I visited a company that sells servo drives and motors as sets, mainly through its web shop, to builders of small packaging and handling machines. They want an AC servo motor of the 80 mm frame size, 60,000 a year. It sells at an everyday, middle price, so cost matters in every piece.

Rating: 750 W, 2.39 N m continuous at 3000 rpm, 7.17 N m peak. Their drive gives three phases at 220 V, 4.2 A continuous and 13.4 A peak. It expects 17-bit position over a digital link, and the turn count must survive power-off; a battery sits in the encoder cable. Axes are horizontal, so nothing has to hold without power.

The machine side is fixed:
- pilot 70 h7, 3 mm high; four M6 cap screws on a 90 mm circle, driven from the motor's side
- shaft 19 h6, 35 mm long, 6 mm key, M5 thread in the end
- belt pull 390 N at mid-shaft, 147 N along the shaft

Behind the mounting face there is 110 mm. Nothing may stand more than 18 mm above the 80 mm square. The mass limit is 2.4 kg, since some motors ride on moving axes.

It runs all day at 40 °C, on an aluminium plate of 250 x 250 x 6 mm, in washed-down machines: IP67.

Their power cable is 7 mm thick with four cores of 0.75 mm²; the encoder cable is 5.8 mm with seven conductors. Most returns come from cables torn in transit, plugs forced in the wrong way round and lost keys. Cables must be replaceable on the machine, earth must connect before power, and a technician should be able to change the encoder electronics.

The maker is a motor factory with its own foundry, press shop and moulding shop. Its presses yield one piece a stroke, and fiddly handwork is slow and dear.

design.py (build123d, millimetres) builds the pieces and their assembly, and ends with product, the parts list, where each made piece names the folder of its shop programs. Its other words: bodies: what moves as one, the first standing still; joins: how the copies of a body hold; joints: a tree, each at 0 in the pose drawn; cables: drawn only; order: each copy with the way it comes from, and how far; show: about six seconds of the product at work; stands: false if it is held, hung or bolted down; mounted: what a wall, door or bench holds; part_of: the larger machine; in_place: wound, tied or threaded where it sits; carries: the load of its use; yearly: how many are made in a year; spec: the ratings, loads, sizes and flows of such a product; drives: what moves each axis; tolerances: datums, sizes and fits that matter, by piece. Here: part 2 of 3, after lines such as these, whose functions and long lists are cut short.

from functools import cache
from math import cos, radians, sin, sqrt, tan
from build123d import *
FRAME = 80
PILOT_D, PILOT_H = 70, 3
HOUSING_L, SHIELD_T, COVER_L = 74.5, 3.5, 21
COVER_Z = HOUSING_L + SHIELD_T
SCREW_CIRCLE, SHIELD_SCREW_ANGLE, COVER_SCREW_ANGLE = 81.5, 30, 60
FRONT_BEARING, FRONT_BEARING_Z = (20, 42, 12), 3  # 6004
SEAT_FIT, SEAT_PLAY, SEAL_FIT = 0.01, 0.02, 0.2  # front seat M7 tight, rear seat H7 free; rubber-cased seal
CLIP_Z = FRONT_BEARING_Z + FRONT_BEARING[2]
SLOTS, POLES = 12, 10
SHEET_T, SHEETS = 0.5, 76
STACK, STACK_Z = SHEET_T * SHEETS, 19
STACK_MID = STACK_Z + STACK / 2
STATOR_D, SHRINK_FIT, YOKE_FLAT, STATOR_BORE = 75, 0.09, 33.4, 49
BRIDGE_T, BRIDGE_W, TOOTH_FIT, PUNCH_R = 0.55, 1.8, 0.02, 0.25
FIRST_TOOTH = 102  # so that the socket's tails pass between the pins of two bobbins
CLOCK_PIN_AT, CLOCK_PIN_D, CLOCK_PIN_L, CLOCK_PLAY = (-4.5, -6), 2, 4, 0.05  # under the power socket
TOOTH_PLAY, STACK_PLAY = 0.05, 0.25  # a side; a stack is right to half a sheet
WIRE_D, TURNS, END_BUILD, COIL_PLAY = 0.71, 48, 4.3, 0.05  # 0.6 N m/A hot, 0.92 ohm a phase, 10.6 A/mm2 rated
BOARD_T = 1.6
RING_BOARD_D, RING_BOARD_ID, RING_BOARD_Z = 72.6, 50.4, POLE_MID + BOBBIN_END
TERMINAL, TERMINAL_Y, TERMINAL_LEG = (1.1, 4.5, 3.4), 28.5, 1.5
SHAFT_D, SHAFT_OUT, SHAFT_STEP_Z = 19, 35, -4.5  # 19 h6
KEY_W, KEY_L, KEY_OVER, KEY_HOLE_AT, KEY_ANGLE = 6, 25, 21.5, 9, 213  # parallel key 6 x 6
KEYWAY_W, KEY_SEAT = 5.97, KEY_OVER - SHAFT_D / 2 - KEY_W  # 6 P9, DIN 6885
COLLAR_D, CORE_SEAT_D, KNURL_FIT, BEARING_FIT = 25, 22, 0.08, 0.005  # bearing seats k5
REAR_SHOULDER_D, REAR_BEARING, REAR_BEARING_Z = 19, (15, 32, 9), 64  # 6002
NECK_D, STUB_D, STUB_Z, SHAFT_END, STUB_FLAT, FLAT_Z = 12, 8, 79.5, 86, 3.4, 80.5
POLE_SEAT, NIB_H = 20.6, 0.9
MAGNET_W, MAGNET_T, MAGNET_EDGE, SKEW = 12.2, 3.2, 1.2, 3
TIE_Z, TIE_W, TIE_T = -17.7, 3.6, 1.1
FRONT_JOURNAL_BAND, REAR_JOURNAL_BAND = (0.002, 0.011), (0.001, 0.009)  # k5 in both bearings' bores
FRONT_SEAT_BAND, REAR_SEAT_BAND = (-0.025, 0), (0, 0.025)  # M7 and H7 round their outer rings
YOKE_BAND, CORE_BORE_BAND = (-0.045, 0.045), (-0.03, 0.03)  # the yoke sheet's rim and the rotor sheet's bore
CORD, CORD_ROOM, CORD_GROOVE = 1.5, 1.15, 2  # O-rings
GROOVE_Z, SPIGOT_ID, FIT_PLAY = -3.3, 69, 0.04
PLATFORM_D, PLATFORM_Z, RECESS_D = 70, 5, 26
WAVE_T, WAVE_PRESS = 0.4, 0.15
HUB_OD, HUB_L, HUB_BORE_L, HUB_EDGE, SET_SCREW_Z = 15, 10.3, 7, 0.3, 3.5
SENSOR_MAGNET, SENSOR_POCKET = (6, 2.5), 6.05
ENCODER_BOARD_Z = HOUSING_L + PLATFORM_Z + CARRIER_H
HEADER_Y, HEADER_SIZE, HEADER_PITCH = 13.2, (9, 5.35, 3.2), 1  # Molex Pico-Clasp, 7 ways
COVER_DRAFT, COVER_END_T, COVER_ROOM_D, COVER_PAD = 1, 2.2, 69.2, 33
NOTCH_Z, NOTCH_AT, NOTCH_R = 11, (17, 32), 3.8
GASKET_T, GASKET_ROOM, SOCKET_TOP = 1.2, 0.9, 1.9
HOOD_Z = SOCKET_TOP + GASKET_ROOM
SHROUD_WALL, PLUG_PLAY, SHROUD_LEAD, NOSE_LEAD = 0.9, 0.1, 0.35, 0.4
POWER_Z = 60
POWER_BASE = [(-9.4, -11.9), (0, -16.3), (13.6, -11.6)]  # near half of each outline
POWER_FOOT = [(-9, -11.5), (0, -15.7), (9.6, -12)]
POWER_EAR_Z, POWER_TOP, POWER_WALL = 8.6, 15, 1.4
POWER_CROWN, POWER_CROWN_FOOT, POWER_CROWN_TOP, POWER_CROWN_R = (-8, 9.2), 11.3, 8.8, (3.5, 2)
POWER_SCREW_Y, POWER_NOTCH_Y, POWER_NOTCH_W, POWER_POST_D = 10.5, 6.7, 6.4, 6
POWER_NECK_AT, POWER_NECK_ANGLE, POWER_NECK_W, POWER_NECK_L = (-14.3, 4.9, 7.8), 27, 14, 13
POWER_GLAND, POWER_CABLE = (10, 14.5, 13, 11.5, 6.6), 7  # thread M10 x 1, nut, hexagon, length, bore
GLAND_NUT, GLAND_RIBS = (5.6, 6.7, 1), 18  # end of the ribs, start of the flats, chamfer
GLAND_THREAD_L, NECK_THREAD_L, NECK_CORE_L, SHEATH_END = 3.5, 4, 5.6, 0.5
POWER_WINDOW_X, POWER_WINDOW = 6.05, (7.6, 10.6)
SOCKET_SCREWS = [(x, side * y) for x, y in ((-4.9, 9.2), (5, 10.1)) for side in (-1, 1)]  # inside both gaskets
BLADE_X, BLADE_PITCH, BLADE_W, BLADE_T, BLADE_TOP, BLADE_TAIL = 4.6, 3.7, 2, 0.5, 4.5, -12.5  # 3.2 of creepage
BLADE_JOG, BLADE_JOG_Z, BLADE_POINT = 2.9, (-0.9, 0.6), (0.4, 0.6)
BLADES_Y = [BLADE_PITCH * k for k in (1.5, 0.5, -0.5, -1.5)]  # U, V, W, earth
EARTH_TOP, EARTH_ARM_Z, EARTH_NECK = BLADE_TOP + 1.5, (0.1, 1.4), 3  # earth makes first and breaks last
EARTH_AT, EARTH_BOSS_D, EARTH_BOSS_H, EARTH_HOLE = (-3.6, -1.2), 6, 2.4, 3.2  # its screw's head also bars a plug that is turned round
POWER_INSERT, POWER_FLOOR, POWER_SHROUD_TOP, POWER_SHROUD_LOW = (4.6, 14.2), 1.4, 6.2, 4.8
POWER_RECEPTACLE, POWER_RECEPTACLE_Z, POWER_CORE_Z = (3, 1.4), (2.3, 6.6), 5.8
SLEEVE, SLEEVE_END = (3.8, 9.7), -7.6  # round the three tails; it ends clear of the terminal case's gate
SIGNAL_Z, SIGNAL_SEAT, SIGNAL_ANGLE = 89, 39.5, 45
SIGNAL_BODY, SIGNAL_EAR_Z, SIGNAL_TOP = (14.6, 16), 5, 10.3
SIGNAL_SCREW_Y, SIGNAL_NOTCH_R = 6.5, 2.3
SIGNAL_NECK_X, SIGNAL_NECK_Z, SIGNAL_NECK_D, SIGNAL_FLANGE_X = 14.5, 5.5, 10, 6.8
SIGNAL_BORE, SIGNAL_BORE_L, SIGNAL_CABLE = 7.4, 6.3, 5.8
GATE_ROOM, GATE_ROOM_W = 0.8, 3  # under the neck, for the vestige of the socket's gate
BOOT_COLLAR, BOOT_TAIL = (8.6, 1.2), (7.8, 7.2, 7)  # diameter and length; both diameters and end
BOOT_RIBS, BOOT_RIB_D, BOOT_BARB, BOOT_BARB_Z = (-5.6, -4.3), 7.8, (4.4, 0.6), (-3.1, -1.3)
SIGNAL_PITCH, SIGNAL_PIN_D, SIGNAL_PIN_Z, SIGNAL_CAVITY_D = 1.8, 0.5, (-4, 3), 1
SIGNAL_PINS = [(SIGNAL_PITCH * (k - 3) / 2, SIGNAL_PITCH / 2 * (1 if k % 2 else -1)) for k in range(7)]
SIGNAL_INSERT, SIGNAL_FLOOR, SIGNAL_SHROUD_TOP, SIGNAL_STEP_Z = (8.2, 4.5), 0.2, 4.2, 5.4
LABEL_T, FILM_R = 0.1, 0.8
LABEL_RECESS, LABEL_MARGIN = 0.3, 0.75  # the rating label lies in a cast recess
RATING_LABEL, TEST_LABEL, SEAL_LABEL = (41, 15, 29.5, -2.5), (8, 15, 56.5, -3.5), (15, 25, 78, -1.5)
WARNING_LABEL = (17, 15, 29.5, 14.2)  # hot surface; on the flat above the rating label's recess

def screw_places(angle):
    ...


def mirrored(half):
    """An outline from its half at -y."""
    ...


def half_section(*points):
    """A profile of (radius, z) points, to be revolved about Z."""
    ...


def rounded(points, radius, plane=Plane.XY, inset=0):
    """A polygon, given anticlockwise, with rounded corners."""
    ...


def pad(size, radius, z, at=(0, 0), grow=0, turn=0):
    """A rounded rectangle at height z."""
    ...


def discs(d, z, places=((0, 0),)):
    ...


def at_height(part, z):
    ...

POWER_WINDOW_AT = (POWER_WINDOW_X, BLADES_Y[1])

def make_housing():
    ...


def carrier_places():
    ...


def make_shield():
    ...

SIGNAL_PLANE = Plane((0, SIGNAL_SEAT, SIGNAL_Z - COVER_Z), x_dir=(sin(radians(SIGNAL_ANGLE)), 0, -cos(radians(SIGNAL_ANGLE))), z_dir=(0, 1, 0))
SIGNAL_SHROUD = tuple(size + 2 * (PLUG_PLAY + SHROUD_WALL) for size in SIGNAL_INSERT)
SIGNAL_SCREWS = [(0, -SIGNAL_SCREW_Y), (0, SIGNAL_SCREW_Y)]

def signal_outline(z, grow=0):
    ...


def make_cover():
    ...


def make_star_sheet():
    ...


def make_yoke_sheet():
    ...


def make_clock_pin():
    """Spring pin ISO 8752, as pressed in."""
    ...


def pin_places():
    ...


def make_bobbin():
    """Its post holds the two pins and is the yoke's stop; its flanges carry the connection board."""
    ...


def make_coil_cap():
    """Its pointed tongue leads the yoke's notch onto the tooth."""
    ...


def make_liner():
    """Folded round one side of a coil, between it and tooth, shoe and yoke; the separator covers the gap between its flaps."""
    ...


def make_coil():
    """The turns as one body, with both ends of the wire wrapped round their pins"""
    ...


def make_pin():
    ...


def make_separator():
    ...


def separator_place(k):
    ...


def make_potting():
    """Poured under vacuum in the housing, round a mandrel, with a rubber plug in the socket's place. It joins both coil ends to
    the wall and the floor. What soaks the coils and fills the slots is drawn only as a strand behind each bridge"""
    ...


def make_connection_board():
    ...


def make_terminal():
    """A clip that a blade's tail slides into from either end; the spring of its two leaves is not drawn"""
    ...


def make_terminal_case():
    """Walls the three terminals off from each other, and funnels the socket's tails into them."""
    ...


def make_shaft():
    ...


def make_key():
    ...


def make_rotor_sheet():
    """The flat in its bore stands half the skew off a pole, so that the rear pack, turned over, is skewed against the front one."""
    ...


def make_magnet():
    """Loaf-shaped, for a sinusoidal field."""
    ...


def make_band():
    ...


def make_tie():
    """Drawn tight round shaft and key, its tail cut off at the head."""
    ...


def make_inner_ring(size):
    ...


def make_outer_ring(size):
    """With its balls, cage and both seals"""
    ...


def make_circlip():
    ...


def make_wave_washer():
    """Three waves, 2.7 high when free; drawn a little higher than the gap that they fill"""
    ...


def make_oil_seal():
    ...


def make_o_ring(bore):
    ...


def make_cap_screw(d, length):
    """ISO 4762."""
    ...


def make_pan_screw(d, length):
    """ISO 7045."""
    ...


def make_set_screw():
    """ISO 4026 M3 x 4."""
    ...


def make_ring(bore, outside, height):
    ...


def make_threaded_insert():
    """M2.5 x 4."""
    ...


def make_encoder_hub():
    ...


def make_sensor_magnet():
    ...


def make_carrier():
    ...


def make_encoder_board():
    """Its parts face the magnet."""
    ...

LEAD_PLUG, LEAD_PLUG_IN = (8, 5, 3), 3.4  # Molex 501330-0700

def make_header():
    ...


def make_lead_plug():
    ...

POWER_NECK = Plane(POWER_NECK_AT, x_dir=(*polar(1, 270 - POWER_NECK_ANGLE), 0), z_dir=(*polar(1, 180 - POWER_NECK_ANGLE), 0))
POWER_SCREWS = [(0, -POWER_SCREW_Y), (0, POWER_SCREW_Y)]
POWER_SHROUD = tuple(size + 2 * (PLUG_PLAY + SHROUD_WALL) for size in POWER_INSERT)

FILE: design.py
POWER_CEILING = POWER_EAR_Z - POWER_WALL
SOCKET_RIM, SOCKET_BOSS_D, SOCKET_SPIGOT_L = 1, 3.9, 1.7
GASKET_W, RECEPTACLE_PLAY, LOCK_WASHER_T, CORE_D = 1.4, 0.05, 0.4, 1.6
EARTH_X, EARTH_REACH = EARTH_AT[0] - BLADE_X, EARTH_AT[1] - BLADES_Y[3] - BLADE_T / 2  # from the blade to its screw
EARTH_BEND_Z = EARTH_BOSS_H - BLADE_T


def pointed(x, end):
    """The corners of a blade's end, anticlockwise."""
    side, half, (across, along) = 1 if end > 0 else -1, BLADE_W / 2, BLADE_POINT
    return [(x + side * u, end - side * v) for u, v in ((half, along), (half - across, 0), (across - half, 0), (-half, along))]


def blade_points():
    """A blade, its jog that anchors it in the socket, and its tail, which plugs into the connection board."""
    half, (low, high) = BLADE_W / 2, BLADE_JOG_Z
    return [(-half, low), (BLADE_JOG - half, low), *pointed(BLADE_JOG, BLADE_TAIL), (BLADE_JOG + half, high), (half, high), *pointed(0, BLADE_TOP)]


def make_blade():
    with BuildPart() as blade:
        extrude(rounded(blade_points(), PUNCH_R), BLADE_T)
    return blade.part


def earth_blade_points():
    """The earth blade and its arm, up to the neck."""
    half, (low, high) = BLADE_W / 2, EARTH_ARM_Z
    return [(EARTH_X - EARTH_NECK / 2, low), (half, low), *pointed(0, EARTH_TOP), (-half, high), (EARTH_X + EARTH_NECK / 2, high)]


def make_earth_blade():
    """Its neck is bent over into an eye, which is screwed down on the housing's boss."""
    with BuildPart() as blade:
        with BuildSketch() as flat:
            Polygon(*earth_blade_points(), *[(EARTH_X + side * EARTH_NECK / 2, EARTH_BEND_Z) for side in (1, -1)], align=None)
            fillet(flat.vertices().filter_by(lambda v: abs(v.Y - EARTH_BEND_Z) > 0.01), PUNCH_R)
        extrude(amount=BLADE_T)
        with BuildSketch(Plane.XZ.offset(-EARTH_BEND_Z)):
            with Locations((EARTH_X, BLADE_T / 2)):
                Rectangle(EARTH_NECK, BLADE_T)
        revolve(axis=Axis((0, EARTH_BEND_Z, -BLADE_T), (-1, 0, 0)), revolution_arc=90)
        with BuildSketch(Plane.XZ.offset(-EARTH_BOSS_H)):
            with Locations((EARTH_X, -EARTH_REACH)):
                Circle(EARTH_BOSS_D / 2)
                Rectangle(EARTH_NECK, EARTH_REACH - BLADE_T, align=(Align.CENTER, Align.MIN))
                Circle(EARTH_HOLE / 2, mode=Mode.SUBTRACT)
        extrude(amount=-BLADE_T)
    return blade.part


def blade_places():
    return [Pos(BLADE_X, y + BLADE_T / 2) * Rot(90, 0, 0) for y in BLADES_Y]


def power_contacts():
    return [place * blade for place, blade in zip(blade_places(), [make_blade()] * 3 + [make_earth_blade()])]


def earth_opening():
    """Where the housing's boss comes up through the socket to the earth blade's eye."""
    with BuildSketch() as opening:
        with Locations(EARTH_AT):
            Circle(EARTH_BOSS_D / 2 + 0.15)
            Rectangle(EARTH_NECK + 0.3, EARTH_REACH, align=(Align.CENTER, Align.MAX))
    return opening.sketch


def make_power_socket():
    middle, front = (BLADE_X, 0), BLADE_X - POWER_INSERT[0] / 2 - PLUG_PLAY
    with BuildPart() as socket:
        extrude(rounded(mirrored(POWER_BASE), 2), SOCKET_TOP, taper=2)
        extrude(rounded(mirrored(POWER_BASE), 1, inset=SOCKET_RIM), GASKET_ROOM, mode=Mode.SUBTRACT)
        extrude(discs(SOCKET_BOSS_D, 0, SOCKET_SCREWS), GASKET_ROOM)
        extrude(pad((POWER_SHROUD[0], POWER_SHROUD[1] + 2), 1.5, GASKET_ROOM, middle), POWER_FLOOR - SHROUD_WALL - GASKET_ROOM)
        extrude(pad(POWER_WINDOW, 1.1, GASKET_ROOM, POWER_WINDOW_AT, -0.1), -GASKET_ROOM - SOCKET_SPIGOT_L, taper=3)
        extrude(pad(SLEEVE, 0.8, -SOCKET_SPIGOT_L, (BLADE_X + BLADE_JOG, BLADES_Y[1])), SLEEVE_END + SOCKET_SPIGOT_L, taper=0.55)
        extrude(pad(POWER_SHROUD, 1.5, SOCKET_TOP, middle), POWER_SHROUD_TOP - SOCKET_TOP, taper=0.6)
        extrude(discs(POWER_POST_D, SOCKET_TOP, POWER_SCREWS), POWER_CEILING - SOCKET_TOP, taper=0.6)
        extrude(discs(2.4, SOCKET_TOP, mirrored([(front - 0.4, -POWER_SHROUD[1] / 2)])), POWER_SHROUD_TOP - SOCKET_TOP, taper=0.6)  # webs from shroud to posts
        extrude(pad(POWER_INSERT, 0.6, POWER_SHROUD_TOP, middle, PLUG_PLAY + 0.04), POWER_FLOOR - POWER_SHROUD_TOP, taper=0.6, mode=Mode.SUBTRACT)
        extrude(pad(POWER_INSERT, 0.85, POWER_SHROUD_TOP, middle, PLUG_PLAY + SHROUD_LEAD), -2 * SHROUD_LEAD, taper=30, mode=Mode.SUBTRACT)
        with BuildSketch(Plane.XZ):  # the front wall is lower, for the cores
            Polygon((0, POWER_SHROUD_LOW), (front - SHROUD_LEAD, POWER_SHROUD_LOW), (front + 0.1, POWER_SHROUD_LOW - 0.8), (BLADE_X, POWER_CEILING), (0, POWER_CEILING), align=None)
        extrude(amount=BLADES_Y[0] + CORE_D / 2 + 0.1, both=True, mode=Mode.SUBTRACT)
        extrude(discs(3.5, POWER_CEILING, POWER_SCREWS), -5, mode=Mode.SUBTRACT)  # for M2.5 inserts
        extrude(earth_opening(), SOCKET_TOP, mode=Mode.SUBTRACT)
        with Locations(*SOCKET_SCREWS):
            Hole(1.1, SOCKET_TOP)
        add(power_contacts(), mode=Mode.SUBTRACT)
    return socket.part


def make_socket_gasket():
    """A narrow frame round the window and all four screws, with room to spread inward."""
    with BuildPart() as gasket:
        extrude(rounded(mirrored(POWER_BASE), 1, inset=SOCKET_RIM + 0.1), GASKET_T)
        extrude(rounded(mirrored(POWER_BASE), 0.5, inset=SOCKET_RIM + 0.1 + GASKET_W), GASKET_T, mode=Mode.SUBTRACT)
        with Locations(*SOCKET_SCREWS):
            Hole(SOCKET_BOSS_D / 2 + 0.05)
    return gasket.part


def make_hood_gasket():
    """A frame under the hood's rim, round all contacts and screws; a lobe at each end fits a post."""
    with BuildPart() as gasket:
        with BuildSketch():
            add(rounded(mirrored(POWER_FOOT), 2))
            add(rounded(mirrored(POWER_FOOT), 0.9, inset=GASKET_W), mode=Mode.SUBTRACT)
            with GridLocations(1, 2 * POWER_SCREW_Y + POWER_POST_D, 1, 2):
                Rectangle(4, 2)
            with Locations(*POWER_SCREWS):
                Circle(POWER_POST_D / 2, mode=Mode.SUBTRACT)
        extrude(amount=GASKET_T)
    return gasket.part


def power_crown(inset, z):
    """A section of the hood's raised middle."""
    rise = (z - POWER_EAR_Z) / (POWER_TOP - POWER_EAR_Z)
    length, half = POWER_CROWN[1] - POWER_CROWN[0] - 0.3 * (1 + rise), POWER_CROWN_FOOT + (POWER_CROWN_TOP - POWER_CROWN_FOOT) * rise
    with BuildSketch(Plane.XY.offset(z)) as section:
        with Locations((sum(POWER_CROWN) / 2, 0)):
            Rectangle(length - 2 * inset, 2 * (half - inset))
        for end, radius in zip((0, -1), POWER_CROWN_R):
            fillet(section.vertices().group_by(Axis.X)[end], radius - inset)
    return section.sketch


def power_notches(grow):
    """The recesses for the screw heads; they widen upward."""
    with BuildPart() as notches:
        with BuildSketch(Plane.XY.offset(POWER_TOP + 1)):
            with Locations((0, POWER_NOTCH_Y + 6), (0, -POWER_NOTCH_Y - 6)):
                RectangleRounded(POWER_NOTCH_W + 0.4 + 2 * grow, 12.4 + 2 * grow, 1.8 + grow)
        extrude(amount=POWER_EAR_Z - grow - POWER_TOP - 1, taper=1.5)
    return notches.part


def power_hood_room():
    with BuildPart() as room:
        extrude(rounded(mirrored(POWER_FOOT), 0.9, Plane.XY.offset(HOOD_Z), POWER_WALL), POWER_CEILING - HOOD_Z, taper=1)
        loft([power_crown(POWER_WALL, z) for z in (POWER_CEILING - 0.5, POWER_TOP - POWER_WALL)], ruled=True)
        add(power_notches(POWER_WALL - 0.2).moved(Pos(Z=-0.2)), mode=Mode.SUBTRACT)
        with BuildSketch(Plane.XY.offset(POWER_TOP)):  # barriers between the contacts, which also carry the insert
            with Locations((BLADE_X + 1, 0)), GridLocations(1, BLADE_PITCH, 1, 3):
                Rectangle(6, 1.1)
            with Locations((BLADE_X + 0.2, 0)):
                Rectangle(1.1, POWER_INSERT[1] + 0.4)
        extrude(amount=POWER_CEILING - POWER_TOP, taper=0.6, mode=Mode.SUBTRACT)
        with BuildSketch(Plane.XY.offset(POWER_CEILING)):  # fingers that back the contacts as they are plugged
            with Locations(*[(BLADE_X + 0.2, y) for y in BLADES_Y]):
                Rectangle(0.9, 0.9)
        extrude(amount=POWER_RECEPTACLE_Z[1] + 0.15 - POWER_CEILING, mode=Mode.SUBTRACT)
    return room.part


def power_neck_bore(thread):
    with BuildPart() as bore:
        core = (POWER_GLAND[0] - 1) / 2
        if thread:
            extrude(discs(POWER_GLAND[0], 0), -NECK_THREAD_L)
        revolve(half_section((0, 0), (core, 0), (core - 0.06, -NECK_CORE_L), (3.6, -NECK_CORE_L - 0.55), (3.5, -POWER_NECK_L + 2), (0, -POWER_NECK_L + 2)), Axis.Z)
    return bore.part.moved(POWER_NECK.location)


def make_power_hood(thread=True):
    half, axis = POWER_NECK_W / 2, POWER_NECK_AT[2]
    with BuildPart() as hood:
        side = [(half - 0.9, 0.4 - axis), (half, 1.4 - axis), (half + 0.03, HOOD_Z - axis), (half - 0.15, POWER_TOP - 3 - axis), (half - 1.5, POWER_TOP - axis)]
        with BuildSketch(POWER_NECK) as section:
            Polygon(*side, *[(-x, y) for x, y in reversed(side)], align=None)
            fillet(section.vertices().group_by(Axis.Y)[-1], 1)
        extrude(amount=POWER_NECK_L, dir=-POWER_NECK.z_dir)
        extrude(rounded(mirrored(POWER_BASE), 2.2, Plane.XY.offset(HOOD_Z), -0.25), -HOOD_Z, mode=Mode.SUBTRACT)
        with BuildPart() as crown:
            loft([power_crown(0, z) for z in (POWER_EAR_Z - 0.5, POWER_TOP)], ruled=True)
            fillet(crown.faces().sort_by(Axis.Z)[-1].edges(), 0.8)
        with BuildPart() as ears:
            extrude(rounded(mirrored(POWER_FOOT), 2, Plane.XY.offset(HOOD_Z)), POWER_EAR_Z - HOOD_Z, taper=1.5)
            fillet(ears.faces().sort_by(Axis.Z)[-1].edges(), 0.4)
        add(power_notches(0), mode=Mode.SUBTRACT)
        add(power_hood_room(), mode=Mode.SUBTRACT)
        add(power_neck_bore(thread), mode=Mode.SUBTRACT)
        extrude(discs(2.8, POWER_EAR_Z, POWER_SCREWS), -POWER_WALL, mode=Mode.SUBTRACT)
    return hood.part


def make_power_insert():
    """Each contact lies sunk in a cell of its own, with a funnel for the blade and a channel for the core."""
    nose, floor, slot = POWER_FLOOR + PLUG_PLAY, POWER_RECEPTACLE_Z[0], (BLADE_W + 0.3, 0.9)
    with BuildPart() as insert:
        extrude(pad(POWER_INSERT, 0.6, POWER_CEILING), nose - POWER_CEILING, taper=0.55)
        chamfer(at_height(insert, nose), NOSE_LEAD)
        extrude(pad(POWER_SHROUD, 1.5, POWER_CEILING), POWER_SHROUD_TOP + PLUG_PLAY - POWER_CEILING)
        for y in BLADES_Y:
            extrude(pad(POWER_RECEPTACLE, 0.2, POWER_CEILING, (0, y)), floor - POWER_CEILING, taper=0.55, mode=Mode.SUBTRACT)
            extrude(pad(slot, 0.2, nose, (0, y)), floor - nose, mode=Mode.SUBTRACT)
            extrude(pad(slot, 0.2 + NOSE_LEAD, nose, (0, y), NOSE_LEAD), NOSE_LEAD, taper=45, mode=Mode.SUBTRACT)
            extrude(pad((POWER_RECEPTACLE[0], CORE_D), 0.2, POWER_CEILING, (0.3 - POWER_RECEPTACLE[0], y)), POWER_CORE_Z - CORE_D / 2 - POWER_CEILING, mode=Mode.SUBTRACT)
    return insert.part


def make_power_receptacle():
    low, high = POWER_RECEPTACLE_Z
    with BuildPart() as receptacle:
        extrude(pad(POWER_RECEPTACLE, 0.2, low, grow=-RECEPTACLE_PLAY), high - low)
        with Locations((0, 0, high - 0.3)):
            Box(BLADE_W + 0.1, BLADE_T, high, align=(Align.CENTER, Align.CENTER, Align.MAX), mode=Mode.SUBTRACT)
    return receptacle.part


def make_gland():
    """Threaded body, sealing ring, rubber bush and cap nut as one"""
    thread, nut, across, length, bore = POWER_GLAND
    ribs, flats, edge = GLAND_NUT
    with BuildPart() as gland:
        extrude(discs(thread, 0), -GLAND_THREAD_L)
        extrude(discs(nut, 0), length)
        chamfer(gland.edges().sort_by(Axis.Z)[-1], edge)
        with BuildSketch():
            with PolarLocations(nut / 2, GLAND_RIBS, 10):
                Rectangle(1, 1.1)
        extrude(amount=ribs, mode=Mode.SUBTRACT)
        with BuildSketch(Plane.XY.offset(flats)):
            Circle(nut)
            RegularPolygon(across / 2, 6, major_radius=False, mode=Mode.SUBTRACT)
        extrude(amount=length, mode=Mode.SUBTRACT)
        extrude(discs(POWER_CABLE, SHEATH_END), length, mode=Mode.SUBTRACT)
        Hole(bore / 2)
    return gland.part


# Encoder plug

SIGNAL_NECK = Plane((SIGNAL_NECK_X, 0, SIGNAL_NECK_Z), x_dir=(0, 1, 0), z_dir=(1, 0, 0))
COLLAR = 3.8  # round the screws, as stops for the gaskets


def make_signal_pin():
    with BuildPart() as pin:
        extrude(discs(SIGNAL_PIN_D, SIGNAL_PIN_Z[0]), SIGNAL_PIN_Z[1] - SIGNAL_PIN_Z[0])
    return pin.part


def signal_flange(z):
    """The plug's outline, less the corner under its neck."""
    with BuildSketch(Plane.XY.offset(z)) as flange:
        RectangleRounded(*SIGNAL_BODY, 2, rotation=SIGNAL_ANGLE)
        with Locations((SIGNAL_FLANGE_X, 0)):
            Rectangle(10, 20, align=(Align.MIN, Align.CENTER), mode=Mode.SUBTRACT)
    return flange.sketch


def make_signal_socket():
    with BuildPart() as socket:
        extrude(signal_flange(GASKET_ROOM), SOCKET_TOP - GASKET_ROOM)
        extrude(discs(COLLAR, 0, SIGNAL_SCREWS), HOOD_Z)
        extrude(pad(SIGNAL_SHROUD, 1.7, GASKET_ROOM), -GASKET_ROOM - 1.6, taper=3)
        extrude(pad(SIGNAL_SHROUD, 1.7, SOCKET_TOP), SIGNAL_SHROUD_TOP - SOCKET_TOP)
        extrude(signal_insert_outline(SIGNAL_SHROUD_TOP, PLUG_PLAY + 0.04), SIGNAL_FLOOR - SIGNAL_SHROUD_TOP, taper=0.6, mode=Mode.SUBTRACT)
        extrude(signal_insert_outline(SIGNAL_SHROUD_TOP, PLUG_PLAY + SHROUD_LEAD), -2 * SHROUD_LEAD, taper=30, mode=Mode.SUBTRACT)
        with Locations(*SIGNAL_SCREWS):
            Hole(1.1)
        with Locations(*SIGNAL_PINS):
            Hole(SIGNAL_PIN_D / 2)
    return socket.part


def make_signal_gasket():
    with BuildPart() as gasket:
        extrude(signal_flange(0), GASKET_T)
        extrude(pad(SIGNAL_SHROUD, 1.7, 0), GASKET_T, mode=Mode.SUBTRACT)
        with Locations(*SIGNAL_SCREWS):
            Hole(COLLAR / 2)
        with GridLocations(1, 2 * SIGNAL_SCREW_Y + 6, 1, 2):
            Box(COLLAR, 6, 2 * GASKET_T, mode=Mode.SUBTRACT)
        Box(2 * SIGNAL_BODY[1], 2 * SIGNAL_SCREW_Y + 1.6, 2 * GASKET_T, mode=Mode.INTERSECT)  # blunts the tips beside the collars
    return gasket.part


def signal_insert_outline(z, grow=0):
    """Keyed by two cut corners on the side of the short row."""
    x, y = (size / 2 + grow for size in SIGNAL_INSERT)
    return rounded([(-x, -y), (x, -y), (x, y - 1.2), (x - 1.2, y), (1.2 - x, y), (-x, y - 1.2)], 0.7, Plane.XY.offset(z))


SIGNAL_NOSE_Z = SIGNAL_FLOOR + PLUG_PLAY
SIGNAL_CONTACT_Z = (SIGNAL_NOSE_Z + 0.8, SIGNAL_STEP_Z + 0.4)


def make_signal_insert():
    with BuildPart() as insert:
        extrude(signal_insert_outline(SIGNAL_STEP_Z), SIGNAL_NOSE_Z - SIGNAL_STEP_Z, taper=0.55)
        chamfer(at_height(insert, SIGNAL_NOSE_Z), NOSE_LEAD)
        extrude(pad(SIGNAL_SHROUD, 1.7, SIGNAL_STEP_Z), SIGNAL_SHROUD_TOP + PLUG_PLAY - SIGNAL_STEP_Z)
        extrude(discs(SIGNAL_CAVITY_D, SIGNAL_CONTACT_Z[0], SIGNAL_PINS), SIGNAL_STEP_Z, mode=Mode.SUBTRACT)
        with Locations(Plane.XY.offset(SIGNAL_NOSE_Z).rotated((0, 180, 0))), Locations(*SIGNAL_PINS):
            CounterSinkHole(SIGNAL_PIN_D / 2 + 0.05, SIGNAL_PIN_D / 2 + SHROUD_LEAD, 1, 70)
    return insert.part


def make_signal_receptacle():
    """Tines that spring free in their cavity, a barb that bites in it, and a crimp barrel."""
    (mouth, top), pin, barb = SIGNAL_CONTACT_Z, SIGNAL_PIN_D / 2, SIGNAL_CAVITY_D / 2 + 0.02
    tines, root = pin + 0.15, SIGNAL_PIN_Z[1] + 0.4
    with BuildPart() as receptacle:
        revolve(half_section((pin, mouth), (tines, mouth), (tines, root), (barb, root + 0.3), (barb, root + 0.9), (tines + 0.05, root + 0.9), (tines + 0.05, top),
                             (pin, top), (pin, root + 0.9), (0, root + 0.9), (0, root), (pin, root)), Axis.Z)
    return receptacle.part


def signal_hood_room():
    with BuildPart() as room:
        extrude(pad(SIGNAL_SHROUD, 1.7, HOOD_Z, grow=0.08), SIGNAL_STEP_Z - HOOD_Z, taper=0.6)
        extrude(pad(SIGNAL_SHROUD, 1.2, SIGNAL_STEP_Z, grow=-0.6), SIGNAL_TOP - 1.2 - SIGNAL_STEP_Z, taper=1)
        extrude(discs(2.5, HOOD_Z, [(-7.4, 0.4)]), SIGNAL_TOP - HOOD_Z - 1.5, taper=1)  # cores out the rear corner
    return room.part


def signal_neck_bore():
    with BuildPart() as bore:
        extrude(discs(SIGNAL_BORE + 0.12, 0), -SIGNAL_BORE_L, taper=0.55)
        extrude(discs(SIGNAL_BORE + 0.6, 0), -0.5, taper=30)
        extrude(discs(4.2, 1 - SIGNAL_BORE_L, [(0, 0.8)]), SIGNAL_BORE_L + 2.5 - SIGNAL_NECK_X, taper=0.6)
    return bore.part.moved(SIGNAL_NECK.location)


def make_signal_hood():
    with BuildPart() as hood:
        half, axis = SIGNAL_NECK_D / 2, SIGNAL_NECK_Z
        side = [(half - 2, 0.8 - axis), (half + 0.05, HOOD_Z - axis), (half - 0.05, SIGNAL_TOP - axis)]
        with BuildSketch(SIGNAL_NECK) as section:
            Polygon(*side, *[(-x, y) for x, y in reversed(side)], align=None)
            fillet(section.vertices().group_by(Axis.Y)[-1], half - 0.5)
        extrude(amount=5 - SIGNAL_NECK_X)
        extrude(pad((2 * SIGNAL_FLANGE_X + 0.4, 20), 1, 0), HOOD_Z, mode=Mode.SUBTRACT)
        extrude(pad((2 * GATE_ROOM, GATE_ROOM_W), 0.4, 0, (SIGNAL_FLANGE_X, 0)), HOOD_Z, mode=Mode.SUBTRACT)
        with BuildPart() as shell:
            extrude(signal_outline(HOOD_Z), SIGNAL_TOP - HOOD_Z, taper=1.5)
            fillet(shell.faces().sort_by(Axis.Z)[-1].edges(), 1.2)
        with BuildSketch(Plane.XY.offset(SIGNAL_TOP)):
            with PolarLocations(SIGNAL_SCREW_Y + (5 - SIGNAL_NOTCH_R) * sqrt(2), 2, 90):
                RectangleRounded(10.3, 10.3, SIGNAL_NOTCH_R + 0.15, rotation=45)
        extrude(amount=SIGNAL_EAR_Z - SIGNAL_TOP, taper=1.7, mode=Mode.SUBTRACT)
        add(signal_hood_room(), mode=Mode.SUBTRACT)
        add(signal_neck_bore(), mode=Mode.SUBTRACT)
        window = (BOOT_BARB_Z[1] - BOOT_BARB_Z[0] + 0.1, BOOT_BARB[0] + 0.2)  # for the boot's barb
        extrude(pad(window, 0.2, 0, (SIGNAL_NECK_X + sum(BOOT_BARB_Z) / 2, 0)), SIGNAL_NECK_Z, mode=Mode.SUBTRACT)
        extrude(discs(2.2, HOOD_Z, SIGNAL_SCREWS), SIGNAL_EAR_Z - HOOD_Z, mode=Mode.SUBTRACT)
    return hood.part


def make_boot():
    """Moulded on the encoder cable. Two ribs seal in the hood's neck, and a barb underneath takes a pull"""
    cable, stem, (collar, collar_l), (root, tip, end) = SIGNAL_CABLE / 2, SIGNAL_BORE / 2 - 0.05, BOOT_COLLAR, BOOT_TAIL
    (width, height), (ramp, catch) = BOOT_BARB, BOOT_BARB_Z
    with BuildPart() as boot:
        revolve(half_section((cable, ramp), (stem, ramp), (stem + height, catch - 0.5), (stem + height, catch), (cable, catch)), Axis.Z)
        Box(width, collar, 2 * SIGNAL_BORE_L, align=(Align.CENTER, Align.MAX, Align.CENTER), mode=Mode.INTERSECT)
        revolve(half_section((cable, -SIGNAL_BORE_L), (stem, -SIGNAL_BORE_L), (stem, 0), (collar / 2, 0), (collar / 2, collar_l), (root / 2, collar_l), (tip / 2, end), (cable, end)), Axis.Z)
        with Locations(*[(0, 0, z) for z in BOOT_RIBS]):
            Torus(BOOT_RIB_D / 2 - 0.45, 0.45)
    return boot.part


def make_label(label):
    with BuildPart() as film:
        extrude(pad(label[:2], FILM_R, 0), LABEL_T)
    return film.part


# Places

MOTOR = Location(Plane((0, 0, FRAME / 2), x_dir=(0, 1, 0), z_dir=(1, 0, 0)))
ROTOR = MOTOR * Rot(0, 0, KEY_ANGLE)
STATOR = MOTOR * Pos(Z=STACK_MID) * Rot(0, 0, FIRST_TOOTH)
WINDING = STATOR * Pos(Z=-STACK_PLAY)
RING_BOARD = MOTOR * Pos(Z=RING_BOARD_Z + BOARD_T)
SHIELD = MOTOR * Pos(Z=HOUSING_L)
POWER = Pos(POWER_Z, 0, FRAME)
SIGNAL = MOTOR * Pos(Z=COVER_Z) * SIGNAL_PLANE.location
ENCODER = MOTOR * Pos(Z=ENCODER_BOARD_Z) * Rot(0, 180, 0)
EARTH = POWER * Pos(*EARTH_AT, EARTH_BOSS_H + BLADE_T)
OVER = Rot(180, 0, 0)
TEETH = [WINDING * Rot(0, 0, 360 / SLOTS * k) for k in range(SLOTS)]
ROWS = [ROTOR * Pos(Z=STACK_Z + row * STACK / 2) * Rot(0, 0, (row - 0.5) * SKEW) for row in (0, 1)]
ROTOR_LAYERS = [ROWS[0] * Pos(Z=SHEET_T * k) for k in range(SHEETS // 2)] + [ROWS[1] * Pos(Z=SHEET_T * (k + 1)) * OVER for k in range(SHEETS // 2)]
LAYERS = [Pos(Z=SHEET_T * k - STACK / 2) for k in range(SHEETS)]


def label_place(label, sunk=0):
    return Pos(label[2], sunk - FRAME / 2, FRAME / 2 + label[3]) * Rot(90, 0, 0)


if __name__ == "__main__":
    star_sheet, yoke_sheet, rotor_sheet = make_star_sheet(), make_yoke_sheet(), make_rotor_sheet()
    bobbin, coil_cap, liner, coil, pin = make_bobbin(), make_coil_cap(), make_liner(), make_coil(), make_pin()
    separator, terminal, magnet = make_separator(), make_terminal(), make_magnet()
    shield_screw, cover_screw, carrier_screw = make_cap_screw(3, 10), make_cap_screw(3, 20), make_pan_screw(2.5, 20)
    socket_screw, power_screw, signal_screw = make_cap_screw(2, 5), make_pan_screw(2.5, 6), make_pan_screw(2, 8)
    blade, power_receptacle, nut_insert, sealing_washer = make_blade(), make_power_receptacle(), make_threaded_insert(), make_ring(2.7, 6, 0.5)
    signal_pin, signal_receptacle, signal_gasket = make_signal_pin(), make_signal_receptacle(), make_signal_gasket()
    bulge = (GASKET_T - GASKET_ROOM) / 2
    assembly = Compound(children=[
        MOTOR * make_housing(),  # Housing-1
        SHIELD * make_shield(),  # Rear shield-1
        MOTOR * Pos(Z=COVER_Z) * make_cover(),  # Encoder cover-1
        MOTOR * Pos(Z=-PILOT_H) * make_oil_seal(),  # Oil seal-1
        MOTOR * Pos(Z=FRONT_BEARING_Z) * make_outer_ring(FRONT_BEARING),  # Front bearing outer ring-1
        MOTOR * Pos(Z=FRONT_BEARING_Z) * make_inner_ring(FRONT_BEARING),  # Front bearing inner ring-1
        MOTOR * Pos(Z=REAR_BEARING_Z) * make_outer_ring(REAR_BEARING),  # Rear bearing outer ring-1
        MOTOR * Pos(Z=REAR_BEARING_Z) * make_inner_ring(REAR_BEARING),  # Rear bearing inner ring-1
        MOTOR * Pos(Z=CLIP_Z) * make_circlip(),  # Circlip-1
        MOTOR * Pos(Z=REAR_BEARING_Z + REAR_BEARING[2] - WAVE_PRESS) * make_wave_washer(),  # Wave washer-1
        SHIELD * Pos(Z=GROOVE_Z + CORD_GROOVE / 2) * make_o_ring(72.5),  # Shield O-ring-1
        MOTOR * Pos(Z=COVER_Z + CORD_ROOM / 2) * make_o_ring(PLATFORM_D),  # Cover O-ring-1
        *[SHIELD * Pos(x, y, SHIELD_T) * shield_screw for x, y in screw_places(SHIELD_SCREW_ANGLE)],  # Shield screw
        *[MOTOR * Pos(x, y, COVER_Z + NOTCH_Z) * cover_screw for x, y in screw_places(COVER_SCREW_ANGLE)],  # Cover screw
        POWER * Pos(*CLOCK_PIN_AT) * make_clock_pin(),  # Stator pin-1
        *[STATOR * layer * star_sheet for layer in LAYERS],  # Stator star sheet
        *[STATOR * layer * yoke_sheet for layer in LAYERS],  # Stator yoke sheet
        *[tooth * bobbin for tooth in TEETH],  # Bobbin
        *[tooth * OVER * coil_cap for tooth in TEETH],  # Coil cap
        *[tooth * side * liner for tooth in TEETH for side in (Pos(), OVER)],  # Slot liner
        *[tooth * coil for tooth in TEETH],  # Coil
        *[tooth * place * pin for tooth in TEETH for place in pin_places()],  # Coil pin
        *[WINDING * separator_place(k) * separator for k in range(SLOTS)],  # Phase separator
        MOTOR * make_potting(),  # Potting-1
        MOTOR * Pos(Z=RING_BOARD_Z) * make_connection_board(),  # Connection board-1
        *[RING_BOARD * Pos(x, TERMINAL_Y) * Rot(0, 0, 180 * k) * terminal for k, x in enumerate(BLADES_Y[:3])],  # Lead terminal
        RING_BOARD * Pos(BLADES_Y[1], TERMINAL_Y) * make_terminal_case(),  # Terminal case-1
        ROTOR * make_shaft(),  # Shaft-1
        ROTOR * Pos(KEY_SEAT, 0, -SHAFT_OUT) * make_key(),  # Key-1
        ROTOR * Pos(Z=TIE_Z) * make_tie(),  # Cable tie-1
        *[layer * rotor_sheet for layer in ROTOR_LAYERS],  # Rotor sheet
        *[row * Rot(0, 0, 360 / POLES * k) * Pos(POLE_SEAT, 0) * magnet for row in ROWS for k in range(POLES)],  # Rotor magnet
        ROWS[0] * make_band(),  # Magnet band-1
        ROTOR * Pos(Z=STUB_Z) * make_encoder_hub(),  # Encoder hub-1
        ROTOR * Pos(STUB_FLAT + 4, 0, STUB_Z + SET_SCREW_Z) * Rot(0, 90, 0) * make_set_screw(),  # Hub set screw-1
        ROTOR * Pos(Z=STUB_Z + HUB_L - SENSOR_MAGNET[1]) * make_sensor_magnet(),  # Encoder magnet-1
        SHIELD * Pos(Z=PLATFORM_Z) * make_carrier(),  # Encoder carrier-1

        ENCODER * Pos(Z=-BOARD_T) * make_encoder_board(),  # Encoder board-1
        ENCODER * Pos(0, HEADER_Y) * make_header(),  # Encoder header-1
        ENCODER * Pos(0, HEADER_Y + HEADER_SIZE[1] / 2 - LEAD_PLUG_IN) * make_lead_plug(),  # Encoder lead plug-1
        *[MOTOR * Pos(x, y, ENCODER_BOARD_Z + BOARD_T) * carrier_screw for x, y in carrier_places()],  # Carrier screw
        POWER * Pos(Z=-bulge) * make_socket_gasket(),  # Power socket gasket-1
        POWER * make_power_socket(),  # Power socket-1
        *[POWER * place * blade for place in blade_places()[:3]],  # Power blade
        POWER * blade_places()[3] * make_earth_blade(),  # Earth blade-1
        EARTH * make_ring(EARTH_HOLE, EARTH_BOSS_D, LOCK_WASHER_T),  # Earth lock washer-1
        EARTH * Pos(Z=LOCK_WASHER_T) * make_pan_screw(3, 5),  # Earth screw-1
        *[POWER * Pos(x, y, POWER_CEILING) * nut_insert for x, y in POWER_SCREWS],  # Threaded insert
        *[POWER * Pos(x, y, SOCKET_TOP) * socket_screw for x, y in SOCKET_SCREWS],  # Socket screw
        POWER * Pos(Z=SOCKET_TOP - bulge) * make_hood_gasket(),  # Power plug gasket-1
        POWER * make_power_hood(),  # Power plug hood-1
        POWER * Pos(BLADE_X, 0) * make_power_insert(),  # Power plug insert-1
        *[POWER * Pos(BLADE_X, y) * power_receptacle for y in BLADES_Y],  # Power receptacle
        POWER * POWER_NECK.location * make_gland(),  # Power gland-1
        *[POWER * Pos(x, y, POWER_EAR_Z) * sealing_washer for x, y in POWER_SCREWS],  # Sealing washer
        *[POWER * Pos(x, y, POWER_EAR_Z + 0.5) * power_screw for x, y in POWER_SCREWS],  # Power plug screw
        *[SIGNAL * Pos(Z=z - bulge) * signal_gasket for z in (0, SOCKET_TOP)],  # Encoder gasket
        SIGNAL * make_signal_socket(),  # Encoder socket-1
        *[SIGNAL * Pos(x, y) * signal_pin for x, y in SIGNAL_PINS],  # Encoder pin
        SIGNAL * make_signal_hood(),  # Encoder plug hood-1
        SIGNAL * make_signal_insert(),  # Encoder plug insert-1
        *[SIGNAL * Pos(x, y) * signal_receptacle for x, y in SIGNAL_PINS],  # Encoder receptacle
        SIGNAL * SIGNAL_NECK.location * make_boot(),  # Encoder cable boot-1
        *[SIGNAL * Pos(x, y, SIGNAL_EAR_Z) * signal_screw for x, y in SIGNAL_SCREWS],  # Encoder plug screw
        label_place(RATING_LABEL, LABEL_RECESS) * make_label(RATING_LABEL),  # Rating label-1
        label_place(TEST_LABEL) * make_label(TEST_LABEL),  # Test label-1
        label_place(SEAL_LABEL) * make_label(SEAL_LABEL),  # Seal label-1
        label_place(WARNING_LABEL) * make_label(WARNING_LABEL),  # Warning label-1
    ])


# The product

def copies(name, count):
    return [f"{name}-{k + 1}" for k in range(count)]


def chain(names, join):
    return [[a, b, join] for a, b in zip(names, names[1:])]


def way(place, direction):
    return [round(v, 4) for v in Vector(direction).transform(Plane(place).reverse_transform, is_direction=True)]


def spot(place, point):
    return [round(v, 3) for v in (place * Pos(*point)).position]


def via(place, point, direction):
    """A point on a cable's way, with its heading."""
    return ["frame", spot(place, point), way(place, Vector(direction).normalized())]


def put(names, source, travel):
    return {"put": names if isinstance(names, list) else [names], "from": source, "travel": travel}


def stacked(name, sheets):
    return {"group": name, "steps": [{"put": sheets[:1]}, *[put(sheet, REAR, 3) for sheet in sheets[1:]]]}


def thread(male, d, pitch, start, end):
    return {"male": male, "d": d, "pitch": pitch, "from": list(start), "to": list(end)}


def fit(d, z, band, drawn=0):
    """A round face at height z that is held to a band about d, and is drawn so much over d."""
    return {"at": [-(d + drawn) / 2, 0, z], "size": [round(limit - drawn, 3) for limit in band]}


def made(folder, material, finish, **more):
    return {"folder": folder, "material": material, "finish": finish, **more}


def bought(name, material, finish, grams, **more):
    return {"bought": name, "material": material, "finish": finish, "grams": grams, **more}


FRONT, REAR, UP, DOWN = [-1, 0, 0], [1, 0, 0], [0, 0, 1], [0, 0, -1]
STARS, YOKES, CORES = copies("Stator star sheet", SHEETS), copies("Stator yoke sheet", SHEETS), copies("Rotor sheet", SHEETS)
PACKS = [CORES[:SHEETS // 2], CORES[SHEETS // 2:]]
BOBBINS, COILS, COIL_PINS = copies("Bobbin", SLOTS), copies("Coil", SLOTS), copies("Coil pin", 2 * SLOTS)
COIL_CAPS, LINERS = copies("Coil cap", SLOTS), copies("Slot liner", 2 * SLOTS)
SEPARATORS, MAGNETS, LEAD_TERMINALS = copies("Phase separator", SLOTS), copies("Rotor magnet", 2 * POLES), copies("Lead terminal", 3)
BLADES, RECEPTACLES = copies("Power blade", 3) + ["Earth blade-1"], copies("Power receptacle", 4)
ENCODER_PINS, ENCODER_RECEPTACLES = copies("Encoder pin", 7), copies("Encoder receptacle", 7)
LABELS = ["Rating label-1", "Test label-1", "Seal label-1", "Warning label-1"]
BLACK = "#17191d plastic"

# The outer cables' ways beyond their plugs; their further metres and their plugs at the drive are left out
POWER_WAY = [(17, 27, 97), (8, 38, 100), (-2, 47, 95), (-13, 56, 83), (-29, 67, 68), (-46, 78, 53), (-62, 90, 43), (-125, 130, 10), (-165, 155, POWER_CABLE / 2)]
SIGNAL_WAY = [(70, 25, 87), (66, 39, 93), (52, 54, 98), (36, 64, 95), (18, 74, 89), (-1, 81, 79), (-20, 88, 66), (-39, 96, 56), (-73, 114, 38), (-125, 148, 10), (-160, 172, SIGNAL_CABLE / 2)]
SIGNAL_CORE_D = 0.7
SIGNAL_LOOP = [((9, 29), (1, 0)), ((14, 29), (1, 0)), ((17.3, 25.7), (0, -1)), ((14, 22.4), (-1, 0)), ((8, 22.4), (-1, 0))]


def outer_cable(neck, held, d, points):
    """held: where its sheath begins and where it comes out, along the neck."""
    course = [Vector(spot(neck, (0, 0, held[1]))), *map(Vector, points)]
    headings = [(b - a).normalized() for a, b in zip(course, course[2:])] + [Vector(*tuple(course[-1] - course[-2])[:2]).normalized()]
    return {"d": d, "finish": "black rubber", "through": [*[via(neck, (0, 0, z), (0, 0, 1)) for z in held], *[via(Pos(), p, h) for p, h in zip(points, headings)]]}


def power_cores():
    """From the end of the cable's sheath, over the earth screw and through the insert's channels to the receptacles."""
    neck, spread = POWER * POWER_NECK.location, [(-2.1, -0.5), (-0.9, 0.9), (0.9, 0.9), (2.1, -0.5)]
    return [{"d": CORE_D, "finish": f"{colour} plastic", "through": [
        via(neck, (u, v, SHEATH_END), (0, 0, -1)), via(neck, (u, v, -7), (0, 0, -1)),
        via(POWER, (-2, 0.85 * y, POWER_CORE_Z + 0.8), (1, 0.08 * y, -0.2)),
        *[via(POWER, (BLADE_X - length / 2, y, POWER_CORE_Z), (1, 0, 0)) for length in (POWER_SHROUD[0], POWER_RECEPTACLE[0])]]}
        for (u, v), y, colour in zip(spread, BLADES_Y, PHASE_COLOURS)]


def signal_cores():
    """From the end of the cable's sheath to the receptacles' crimp barrels."""
    neck, cores = SIGNAL * SIGNAL_NECK.location, []
    for (x, y), colour in zip(SIGNAL_PINS, SIGNAL_COLOURS):
        high = 1.5 - 0.2 * x
        cores.append({"d": SIGNAL_CORE_D, "finish": f"{colour} plastic", "through": [
            via(neck, (y, high - 0.3, -SIGNAL_BORE_L), (0, 0, -1)), via(SIGNAL, (5.5, y, SIGNAL_NECK_Z + high), (-1, 0, 0.1)),
            via(SIGNAL, (x, y, SIGNAL_CONTACT_Z[1]), (-1, 0, -1.2))]})
    return cores


def signal_leads():
    """From the socket's pins to the plug on the encoder board, with a loop that lets the cover be drawn back to reach that plug."""
    mouth = HEADER_Y + HEADER_SIZE[1] / 2 - LEAD_PLUG_IN + LEAD_PLUG[1]
    return [{"d": SIGNAL_CORE_D, "finish": f"{colour} plastic", "through": [
        via(SIGNAL, (x, y, SIGNAL_PIN_Z[0]), (0, 0, -1)), via(SIGNAL, (x, y, COVER_PAD - SIGNAL_SEAT - 0.3), (0, 0, -1)),
        *[via(MOTOR, (*point, SIGNAL_Z + 1.5 + 0.8 * (3 - k)), (*heading, 0)) for point, heading in SIGNAL_LOOP],
        via(ENCODER, ((3 - k) * HEADER_PITCH, mouth, HEADER_SIZE[2] / 2), (0, -1, 0))]}
        for k, ((x, y), colour) in enumerate(zip(SIGNAL_PINS, SIGNAL_COLOURS))]


PHASE_COLOURS = ["black", "white", "red", "#9acd32"]
SIGNAL_COLOURS = ["grey", "red", "black", "blue", "yellow", "brown", "white"]

product = {
    "name": "AC servo motor 750 W, 80 mm flange",
    "yearly": 60000,
    "part_of": "machine axis",
    "stands": False,
    "mounted": ["Housing-1"],
    "pieces": {
        "Housing": made("housing", "aluminium A380", "aluminium"),
        "Rear shield": made("rear_shield", "aluminium A380", "aluminium"),
        "Encoder cover": made("encoder_cover", "aluminium A380", "#1d2025 paint"),
        "Shaft": made("shaft", "steel C45", "steel"),
        "Stator star sheet": made("star_sheet", "electrical steel M400-50A", "steel"),
        "Stator yoke sheet": made("yoke_sheet", "electrical steel M400-50A", "steel"),
        "Rotor sheet": made("rotor_sheet", "electrical steel M400-50A", "steel"),
        "Bobbin": made("bobbin", "PPS-GF40", "#e6dfc8 plastic"),
        "Coil cap": made("coil_cap", "PPS-GF40", "#e6dfc8 plastic"),
        "Terminal case": made("terminal_case", "PBT-GF30 V0", BLACK),
        "Slot liner": made("slot_liner", "aramid paper", "white plastic"),
        "Phase separator": made("separator", "aramid paper", "white plastic"),
        "Connection board": made("connection_board", "FR4", "green plastic"),
        "Encoder hub": made("encoder_hub", "brass C360", "brass"),
        "Encoder carrier": made("encoder_carrier", "PBT-GF30", BLACK),
        "Encoder board": made("encoder_board", "FR4", "green plastic"),
        "Power socket": made("power_socket", "PBT-GF30 V0", BLACK),
        "Power blade": made("power_blade", "brass C260", "tin"),
        "Earth blade": made("earth_blade", "brass C260", "tin"),
        "Power socket gasket": made("socket_gasket", "rubber FKM", "black rubber"),
        "Power plug gasket": made("plug_gasket", "rubber FKM", "black rubber"),
        "Power plug hood": made("power_hood", "PA6-GF30 V0", BLACK),
        "Power plug insert": made("power_insert", "PBT-GF30 V0", BLACK),
        "Encoder socket": made("encoder_socket", "PBT-GF30 V0", BLACK),
        "Encoder gasket": made("encoder_gasket", "rubber FKM", "black rubber"),
        "Encoder plug hood": made("encoder_hood", "PA6-GF30 V0", BLACK),
        "Encoder plug insert": made("encoder_insert", "PBT-GF30 V0", BLACK),
        "Encoder cable boot": made("encoder_boot", "TPU", "black rubber"),
        "Rating label": made("rating_label", "PET", "#dcdcd8 plastic"),
        "Test label": made("test_label", "PET", "#d9c3d0 plastic"),
        "Seal label": made("seal_label", "PET", "#dcdcd8 plastic"),
        "Warning label": made("warning_label", "PET", "#f2c230 plastic"),
        "Coil": bought(f"enamelled copper wire {WIRE_D} mm class F, {TURNS} turns", "copper", "copper", 18.8),
        "Coil pin": bought("tinned terminal pin 0.8 x 7", "phosphor bronze", "tin", 0.03),
        "Lead terminal": bought("board clip terminal for 2 x 0.5 tabs, 15 A", "phosphor bronze", "tin", 0.1),
        "Potting": bought("filled epoxy potting resin, class H, 1 W/mK", "resin", "#8a5a1e plastic", 75),
        "Stator pin": bought("spring pin ISO 8752 2 x 4", "spring steel", "blackened steel", 0.06),
        "Rotor magnet": bought("NdFeB loaf magnet N45SH 12.2 x 3.2 x 19", "NdFeB", "nickel", 4.4),
        "Magnet band": bought("glass-fibre banding tape 0.2 mm", "glass fibre", "#d8d2a8 plastic", 2),
        "Encoder magnet": {"bought": "MAGNET 6x2.5"},  # magnetised across its diameter
        # both bearings have C3 clearance, 13 to 28 and 11 to 25 microns, of which their fits take about 9 and 7
        "Front bearing outer ring": bought("ball bearing 6004-2RS C3, 20 x 42 x 12, seals and grease for 150 C", "bearing steel 100Cr6", "steel", 48),
        "Front bearing inner ring": bought("ball bearing 6004-2RS C3, 20 x 42 x 12, seals and grease for 150 C", "bearing steel 100Cr6", "steel", 21),
        "Rear bearing outer ring": bought("ball bearing 6002-2RS C3, 15 x 32 x 9, seals and grease for 150 C", "bearing steel 100Cr6", "steel", 21),
        "Rear bearing inner ring": bought("ball bearing 6002-2RS C3, 15 x 32 x 9, seals and grease for 150 C", "bearing steel 100Cr6", "steel", 9),
        "Circlip": bought("internal circlip DIN 472 42 x 1.75", "spring steel", "blackened steel", 5.6, flexible=True),
        "Wave washer": bought("wave spring washer 26.4 x 31.4 x 0.4, free height 2.7, 65 N at 1.5", "spring steel", "blackened steel", 0.7, flexible=True),
        "Oil seal": bought("radial shaft lip seal 20 x 28 x 4 FKM", "rubber FKM", "black rubber", 2.5),
        "Shield O-ring": {"bought": "ORING 72.5x1.5", "material": "rubber FKM"},
        "Cover O-ring": {"bought": "ORING 70x1.5", "material": "rubber FKM"},
        "Key": bought("parallel key GB/T 1096 C 6 x 6 x 25 with M3 hole", "steel C45", "blackened steel", 6.5),
        "Cable tie": bought("nylon cable tie 3.6 x 100", "PA6", "#e4e6e6 plastic", 0.5, flexible=True),
        # every screw but the plugs' goes in with thread locker, which is not drawn
        "Shield screw": {"bought": "ISO4762 M3x10"},
        "Cover screw": {"bought": "ISO4762 M3x20", "finish": "blackened steel"},
        "Carrier screw": {"bought": "ISO7045 M2.5x20"},
        "Hub set screw": {"bought": "ISO4026 M3x4"},
        "Earth screw": {"bought": "ISO7045 M3x5"},
        "Earth lock washer": bought("toothed lock washer DIN 6797 A 3.2", "spring steel", "zinc steel", 0.06),
        "Encoder header": bought("Molex Pico-Clasp header 202396-0707, 7 pins, 105 C", "PA6", "#efe8d5 plastic", 0.15),
        "Encoder lead plug": bought("Molex Pico-Clasp plug 501330-0700 with 7 crimp contacts, 105 C", "PBT-GF30", "white plastic", 0.1),
        "Socket screw": {"bought": "ISO4762 M2x5"},
        "Threaded insert": {"bought": "INSERT M2.5x4"},
        "Sealing washer": {"bought": "NYLON M2.5", "finish": BLACK},
        "Power plug screw": {"bought": "ISO7045 M2.5x6", "finish": "blackened steel"},
        "Encoder plug screw": {"bought": "ISO7045 M2x8", "finish": "blackened steel"},
        "Power receptacle": bought("flag crimp receptacle for 2 x 0.5 tabs, 15 A 300 V", "phosphor bronze", "tin", 0.1),
        "Encoder pin": bought("gold-plated pin contact 0.5 x 7", "brass C260", "gold", 0.015),
        "Encoder receptacle": bought("gold-plated crimp socket contact with barb, for 0.5 pins, 2 A", "phosphor bronze", "gold", 0.02),
        "Power gland": bought("cable clamp for servo plugs, M10 x 1 with sealing ring, 7 mm cable, IP67", "PA6", BLACK, 2, threads=[thread(True, POWER_GLAND[0], 1, (0, 0, 0), (0, 0, -GLAND_THREAD_L))]),
    },
    "tolerances": {
        "Shaft": {"features": [fit(FRONT_BEARING[0], FRONT_BEARING_Z + FRONT_BEARING[2] / 2, FRONT_JOURNAL_BAND, BEARING_FIT),
                               fit(REAR_BEARING[0], REAR_BEARING_Z + REAR_BEARING[2] / 2, REAR_JOURNAL_BAND, BEARING_FIT)]},
        "Housing": {"features": [fit(FRONT_BEARING[1], FRONT_BEARING_Z + FRONT_BEARING[2] / 2, FRONT_SEAT_BAND, -SEAT_FIT),
                                 {"at": [-PILOT_D / 2, 0, -PILOT_H / 2], "size": "h7"}]},
        "Rear shield": {"features": [fit(REAR_BEARING[1], REAR_BEARING_Z + REAR_BEARING[2] / 2 - HOUSING_L, REAR_SEAT_BAND, SEAT_PLAY)]},
        "Stator yoke sheet": {"features": [fit(STATOR_D + SHRINK_FIT, SHEET_T / 2, YOKE_BAND)]},
        "Rotor sheet": {"features": [fit(CORE_SEAT_D, SHEET_T / 2, CORE_BORE_BAND)]},
    },
    "bodies": {
        "frame": ["Housing-1"],
        "rotor": ["Shaft-1", "Key-1", "Cable tie-1", *CORES, *MAGNETS, "Magnet band-1", "Front bearing inner ring-1", "Rear bearing inner ring-1",
                  "Encoder hub-1", "Hub set screw-1", "Encoder magnet-1"],
    },
    "joins": [
        *chain(STARS, "glue"), *chain(YOKES, "glue"), *chain(PACKS[0], "glue"), *chain(PACKS[1], "glue"),  # dots of adhesive, put on as the die stacks them
        *[[star, yoke, "press"] for star, yoke in zip(STARS, YOKES)],  # the yoke drops on at 120 C, up to the bobbins' posts
        *[[yoke, "Housing-1", "press"] for yoke in YOKES],  # shrunk in, with the bare housing at 150 C
        ["Stator pin-1", "Housing-1", "press"], ["Key-1", "Shaft-1", "press"],
        *[[core, "Shaft-1", "press"] for core in CORES],
        *[[coil, bobbin, "linked"] for coil, bobbin in zip(COILS, BOBBINS)],
        *[[pin, BOBBINS[k // 2], "overmould"] for k, pin in enumerate(COIL_PINS)],
        *[[pin, COILS[k // 2], "solder"] for k, pin in enumerate(COIL_PINS)],
        *[[pin, "Connection board-1", "solder"] for pin in COIL_PINS + LEAD_TERMINALS],
        *[["Potting-1", piece, "glue"] for piece in ["Housing-1", STARS[0], *BOBBINS, *COIL_CAPS, *LINERS, *SEPARATORS]],
        ["Terminal case-1", "Connection board-1", "glue"],
        *[[magnet, PACKS[k // POLES][SHEETS // 4], "glue"] for k, magnet in enumerate(MAGNETS)],  # to every sheet of the pack
        ["Magnet band-1", MAGNETS[0], "tie"],  # wound round all twenty together, not round each
        ["Front bearing inner ring-1", "Shaft-1", "press"], ["Rear bearing inner ring-1", "Shaft-1", "press"],
        ["Front bearing outer ring-1", "Housing-1", "press"], ["Oil seal-1", "Housing-1", "press"], ["Circlip-1", "Housing-1", "snap"],
        ["Cable tie-1", "Shaft-1", "tie"], ["Cable tie-1", "Key-1", "tie"],
        ["Encoder magnet-1", "Encoder hub-1", "glue"],
        ["Encoder header-1", "Encoder board-1", "solder"], ["Encoder lead plug-1", "Encoder header-1", "press"],  # the plug's catch
        *[[blade, "Power socket-1", "overmould"] for blade in BLADES],
        *[[insert, "Power socket-1", "press"] for insert in copies("Threaded insert", 2)],  # knurled, and melted in
        *[[pin, "Encoder socket-1", "overmould"] for pin in ENCODER_PINS],
        *[[receptacle, "Encoder plug insert-1", "press"] for receptacle in ENCODER_RECEPTACLES],
        ["Power plug insert-1", "Power plug hood-1", "glue"], ["Encoder plug insert-1", "Encoder plug hood-1", "glue"],
        ["Encoder cable boot-1", "Encoder plug hood-1", "snap"],
        ["Encoder socket-1", "Encoder cover-1", "glue"],  # keeps the socket in when the plug is drawn
        # self-adhesive film; the seal label is peeled off for service, and the cover then comes off by its four screws
        *[[label, "Housing-1", "glue"] for label in LABELS], ["Seal label-1", "Rear shield-1", "glue"], ["Seal label-1", "Encoder cover-1", "glue"],
    ],
    "joints": [{"name": "shaft", "type": "hinge", "on": "frame", "moves": "rotor", "at": [0, 0, FRAME / 2], "axis": REAR}],
    "drives": [{"joint": "shaft", "by": ["Coil-1", "Rotor magnet-1"], "rated": 2.39, "peak": 7.17, "speed": 18000, "brake": False}],
    # Rails, both from the drive in the cabinet, which also holds the fuses, the overload protection and the stop circuit:
    #   motor: three phases, up to 220 V, 4.2 A rated, 13.4 A peak: power cable 4 x 0.75 mm2, receptacles, blades, terminals,
    #     connection board, four coils in series a phase, star point; the fourth core goes by the earth blade to its screw in the housing
    #   encoder: 5 V, 0.1 A, and 3.6 V, 15 uA, from a battery in the cable: encoder cable, receptacles, pins, leads, plug, encoder board,
    #     where each passes a diode against swapped leads; the same way carries the shield and the RS-485 pair to the drive's feedback input
    "cables": [
        outer_cable(POWER * POWER_NECK.location, (SHEATH_END, POWER_GLAND[3]), POWER_CABLE, POWER_WAY),
        outer_cable(SIGNAL * SIGNAL_NECK.location, (-SIGNAL_BORE_L, BOOT_TAIL[2]), SIGNAL_CABLE, SIGNAL_WAY),
        *power_cores(), *signal_cores(), *signal_leads(),
    ],
    "order": [
        stacked("star", STARS),
        stacked("yoke", YOKES),
        stacked("front pack", PACKS[0]),
        stacked("rear pack", PACKS[1]),
        *[{"group": f"pole {k + 1}", "steps": [
            {"put": COIL_PINS[2 * k:2 * k + 2]}, put(BOBBINS[k], FRONT, 10),
            put(LINERS[2 * k:2 * k + 2], FRONT, 10), put(COIL_CAPS[k], FRONT, 10), {"put": [COILS[k]], "in_place": "wound"}]} for k in range(SLOTS)],
        {"group": "ring board", "steps": [{"put": ["Connection board-1"]}, put(LEAD_TERMINALS, REAR, 10), put("Terminal case-1", REAR, 10)]},
        {"group": "stator", "steps": [
            {"put": ["@star"]},
            *[put(f"@pole {k + 1}", way(TEETH[k], (1, 0, 0)), 15) for k in range(SLOTS)],
            put(SEPARATORS, FRONT, 55), put("@yoke", FRONT, 50), put("@ring board", REAR, 10)]},
        {"group": "rotor", "steps": [
            {"put": ["Shaft-1"]},
            put("@front pack", REAR, 70), put("@rear pack", REAR, 55),
            put(MAGNETS[:POLES], FRONT, 60), put(MAGNETS[POLES:], REAR, 50),
            {"put": ["Magnet band-1"], "in_place": "wound"},
            put(["Rear bearing inner ring-1", "Rear bearing outer ring-1"], REAR, 30)]},
        {"group": "power socket", "steps": [
            {"put": BLADES}, put("Power socket-1", UP, 10),
            put(copies("Threaded insert", 2), UP, 10), put("Power socket gasket-1", DOWN, 10)]},
        {"group": "shield", "steps": [
            {"put": ["Rear shield-1"]},
            put("Shield O-ring-1", FRONT, 15), put("Wave washer-1", FRONT, 15)]},  # both greased, so the washer stays in its seat
        {"group": "hub", "steps": [{"put": ["Encoder hub-1"]}, put("Encoder magnet-1", REAR, 10)]},
        {"group": "board", "steps": [{"put": ["Encoder board-1"]}, put("Encoder header-1", FRONT, 10)]},
        {"group": "encoder socket", "steps": [
            {"put": ENCODER_PINS}, put("Encoder socket-1", UP, 10),
            put("Encoder gasket-1", DOWN, 10), put("Encoder gasket-2", UP, 10)]},
        {"group": "cover", "steps": [{"put": ["Encoder cover-1"]}, put("@encoder socket", UP, 15)]},
        {"group": "power contacts", "steps": [{"put": ["Power plug insert-1"]}, put(RECEPTACLES, UP, 10)]},
        {"group": "power plug", "steps": [
            {"put": ["Power plug hood-1"]}, put("@power contacts", DOWN, 15), put("Power gland-1", way(POWER * POWER_NECK.location, (0, 0, 1)), 10)]},
        {"group": "encoder contacts", "steps": [{"put": ["Encoder plug insert-1"]}, put(ENCODER_RECEPTACLES, UP, 10)]},
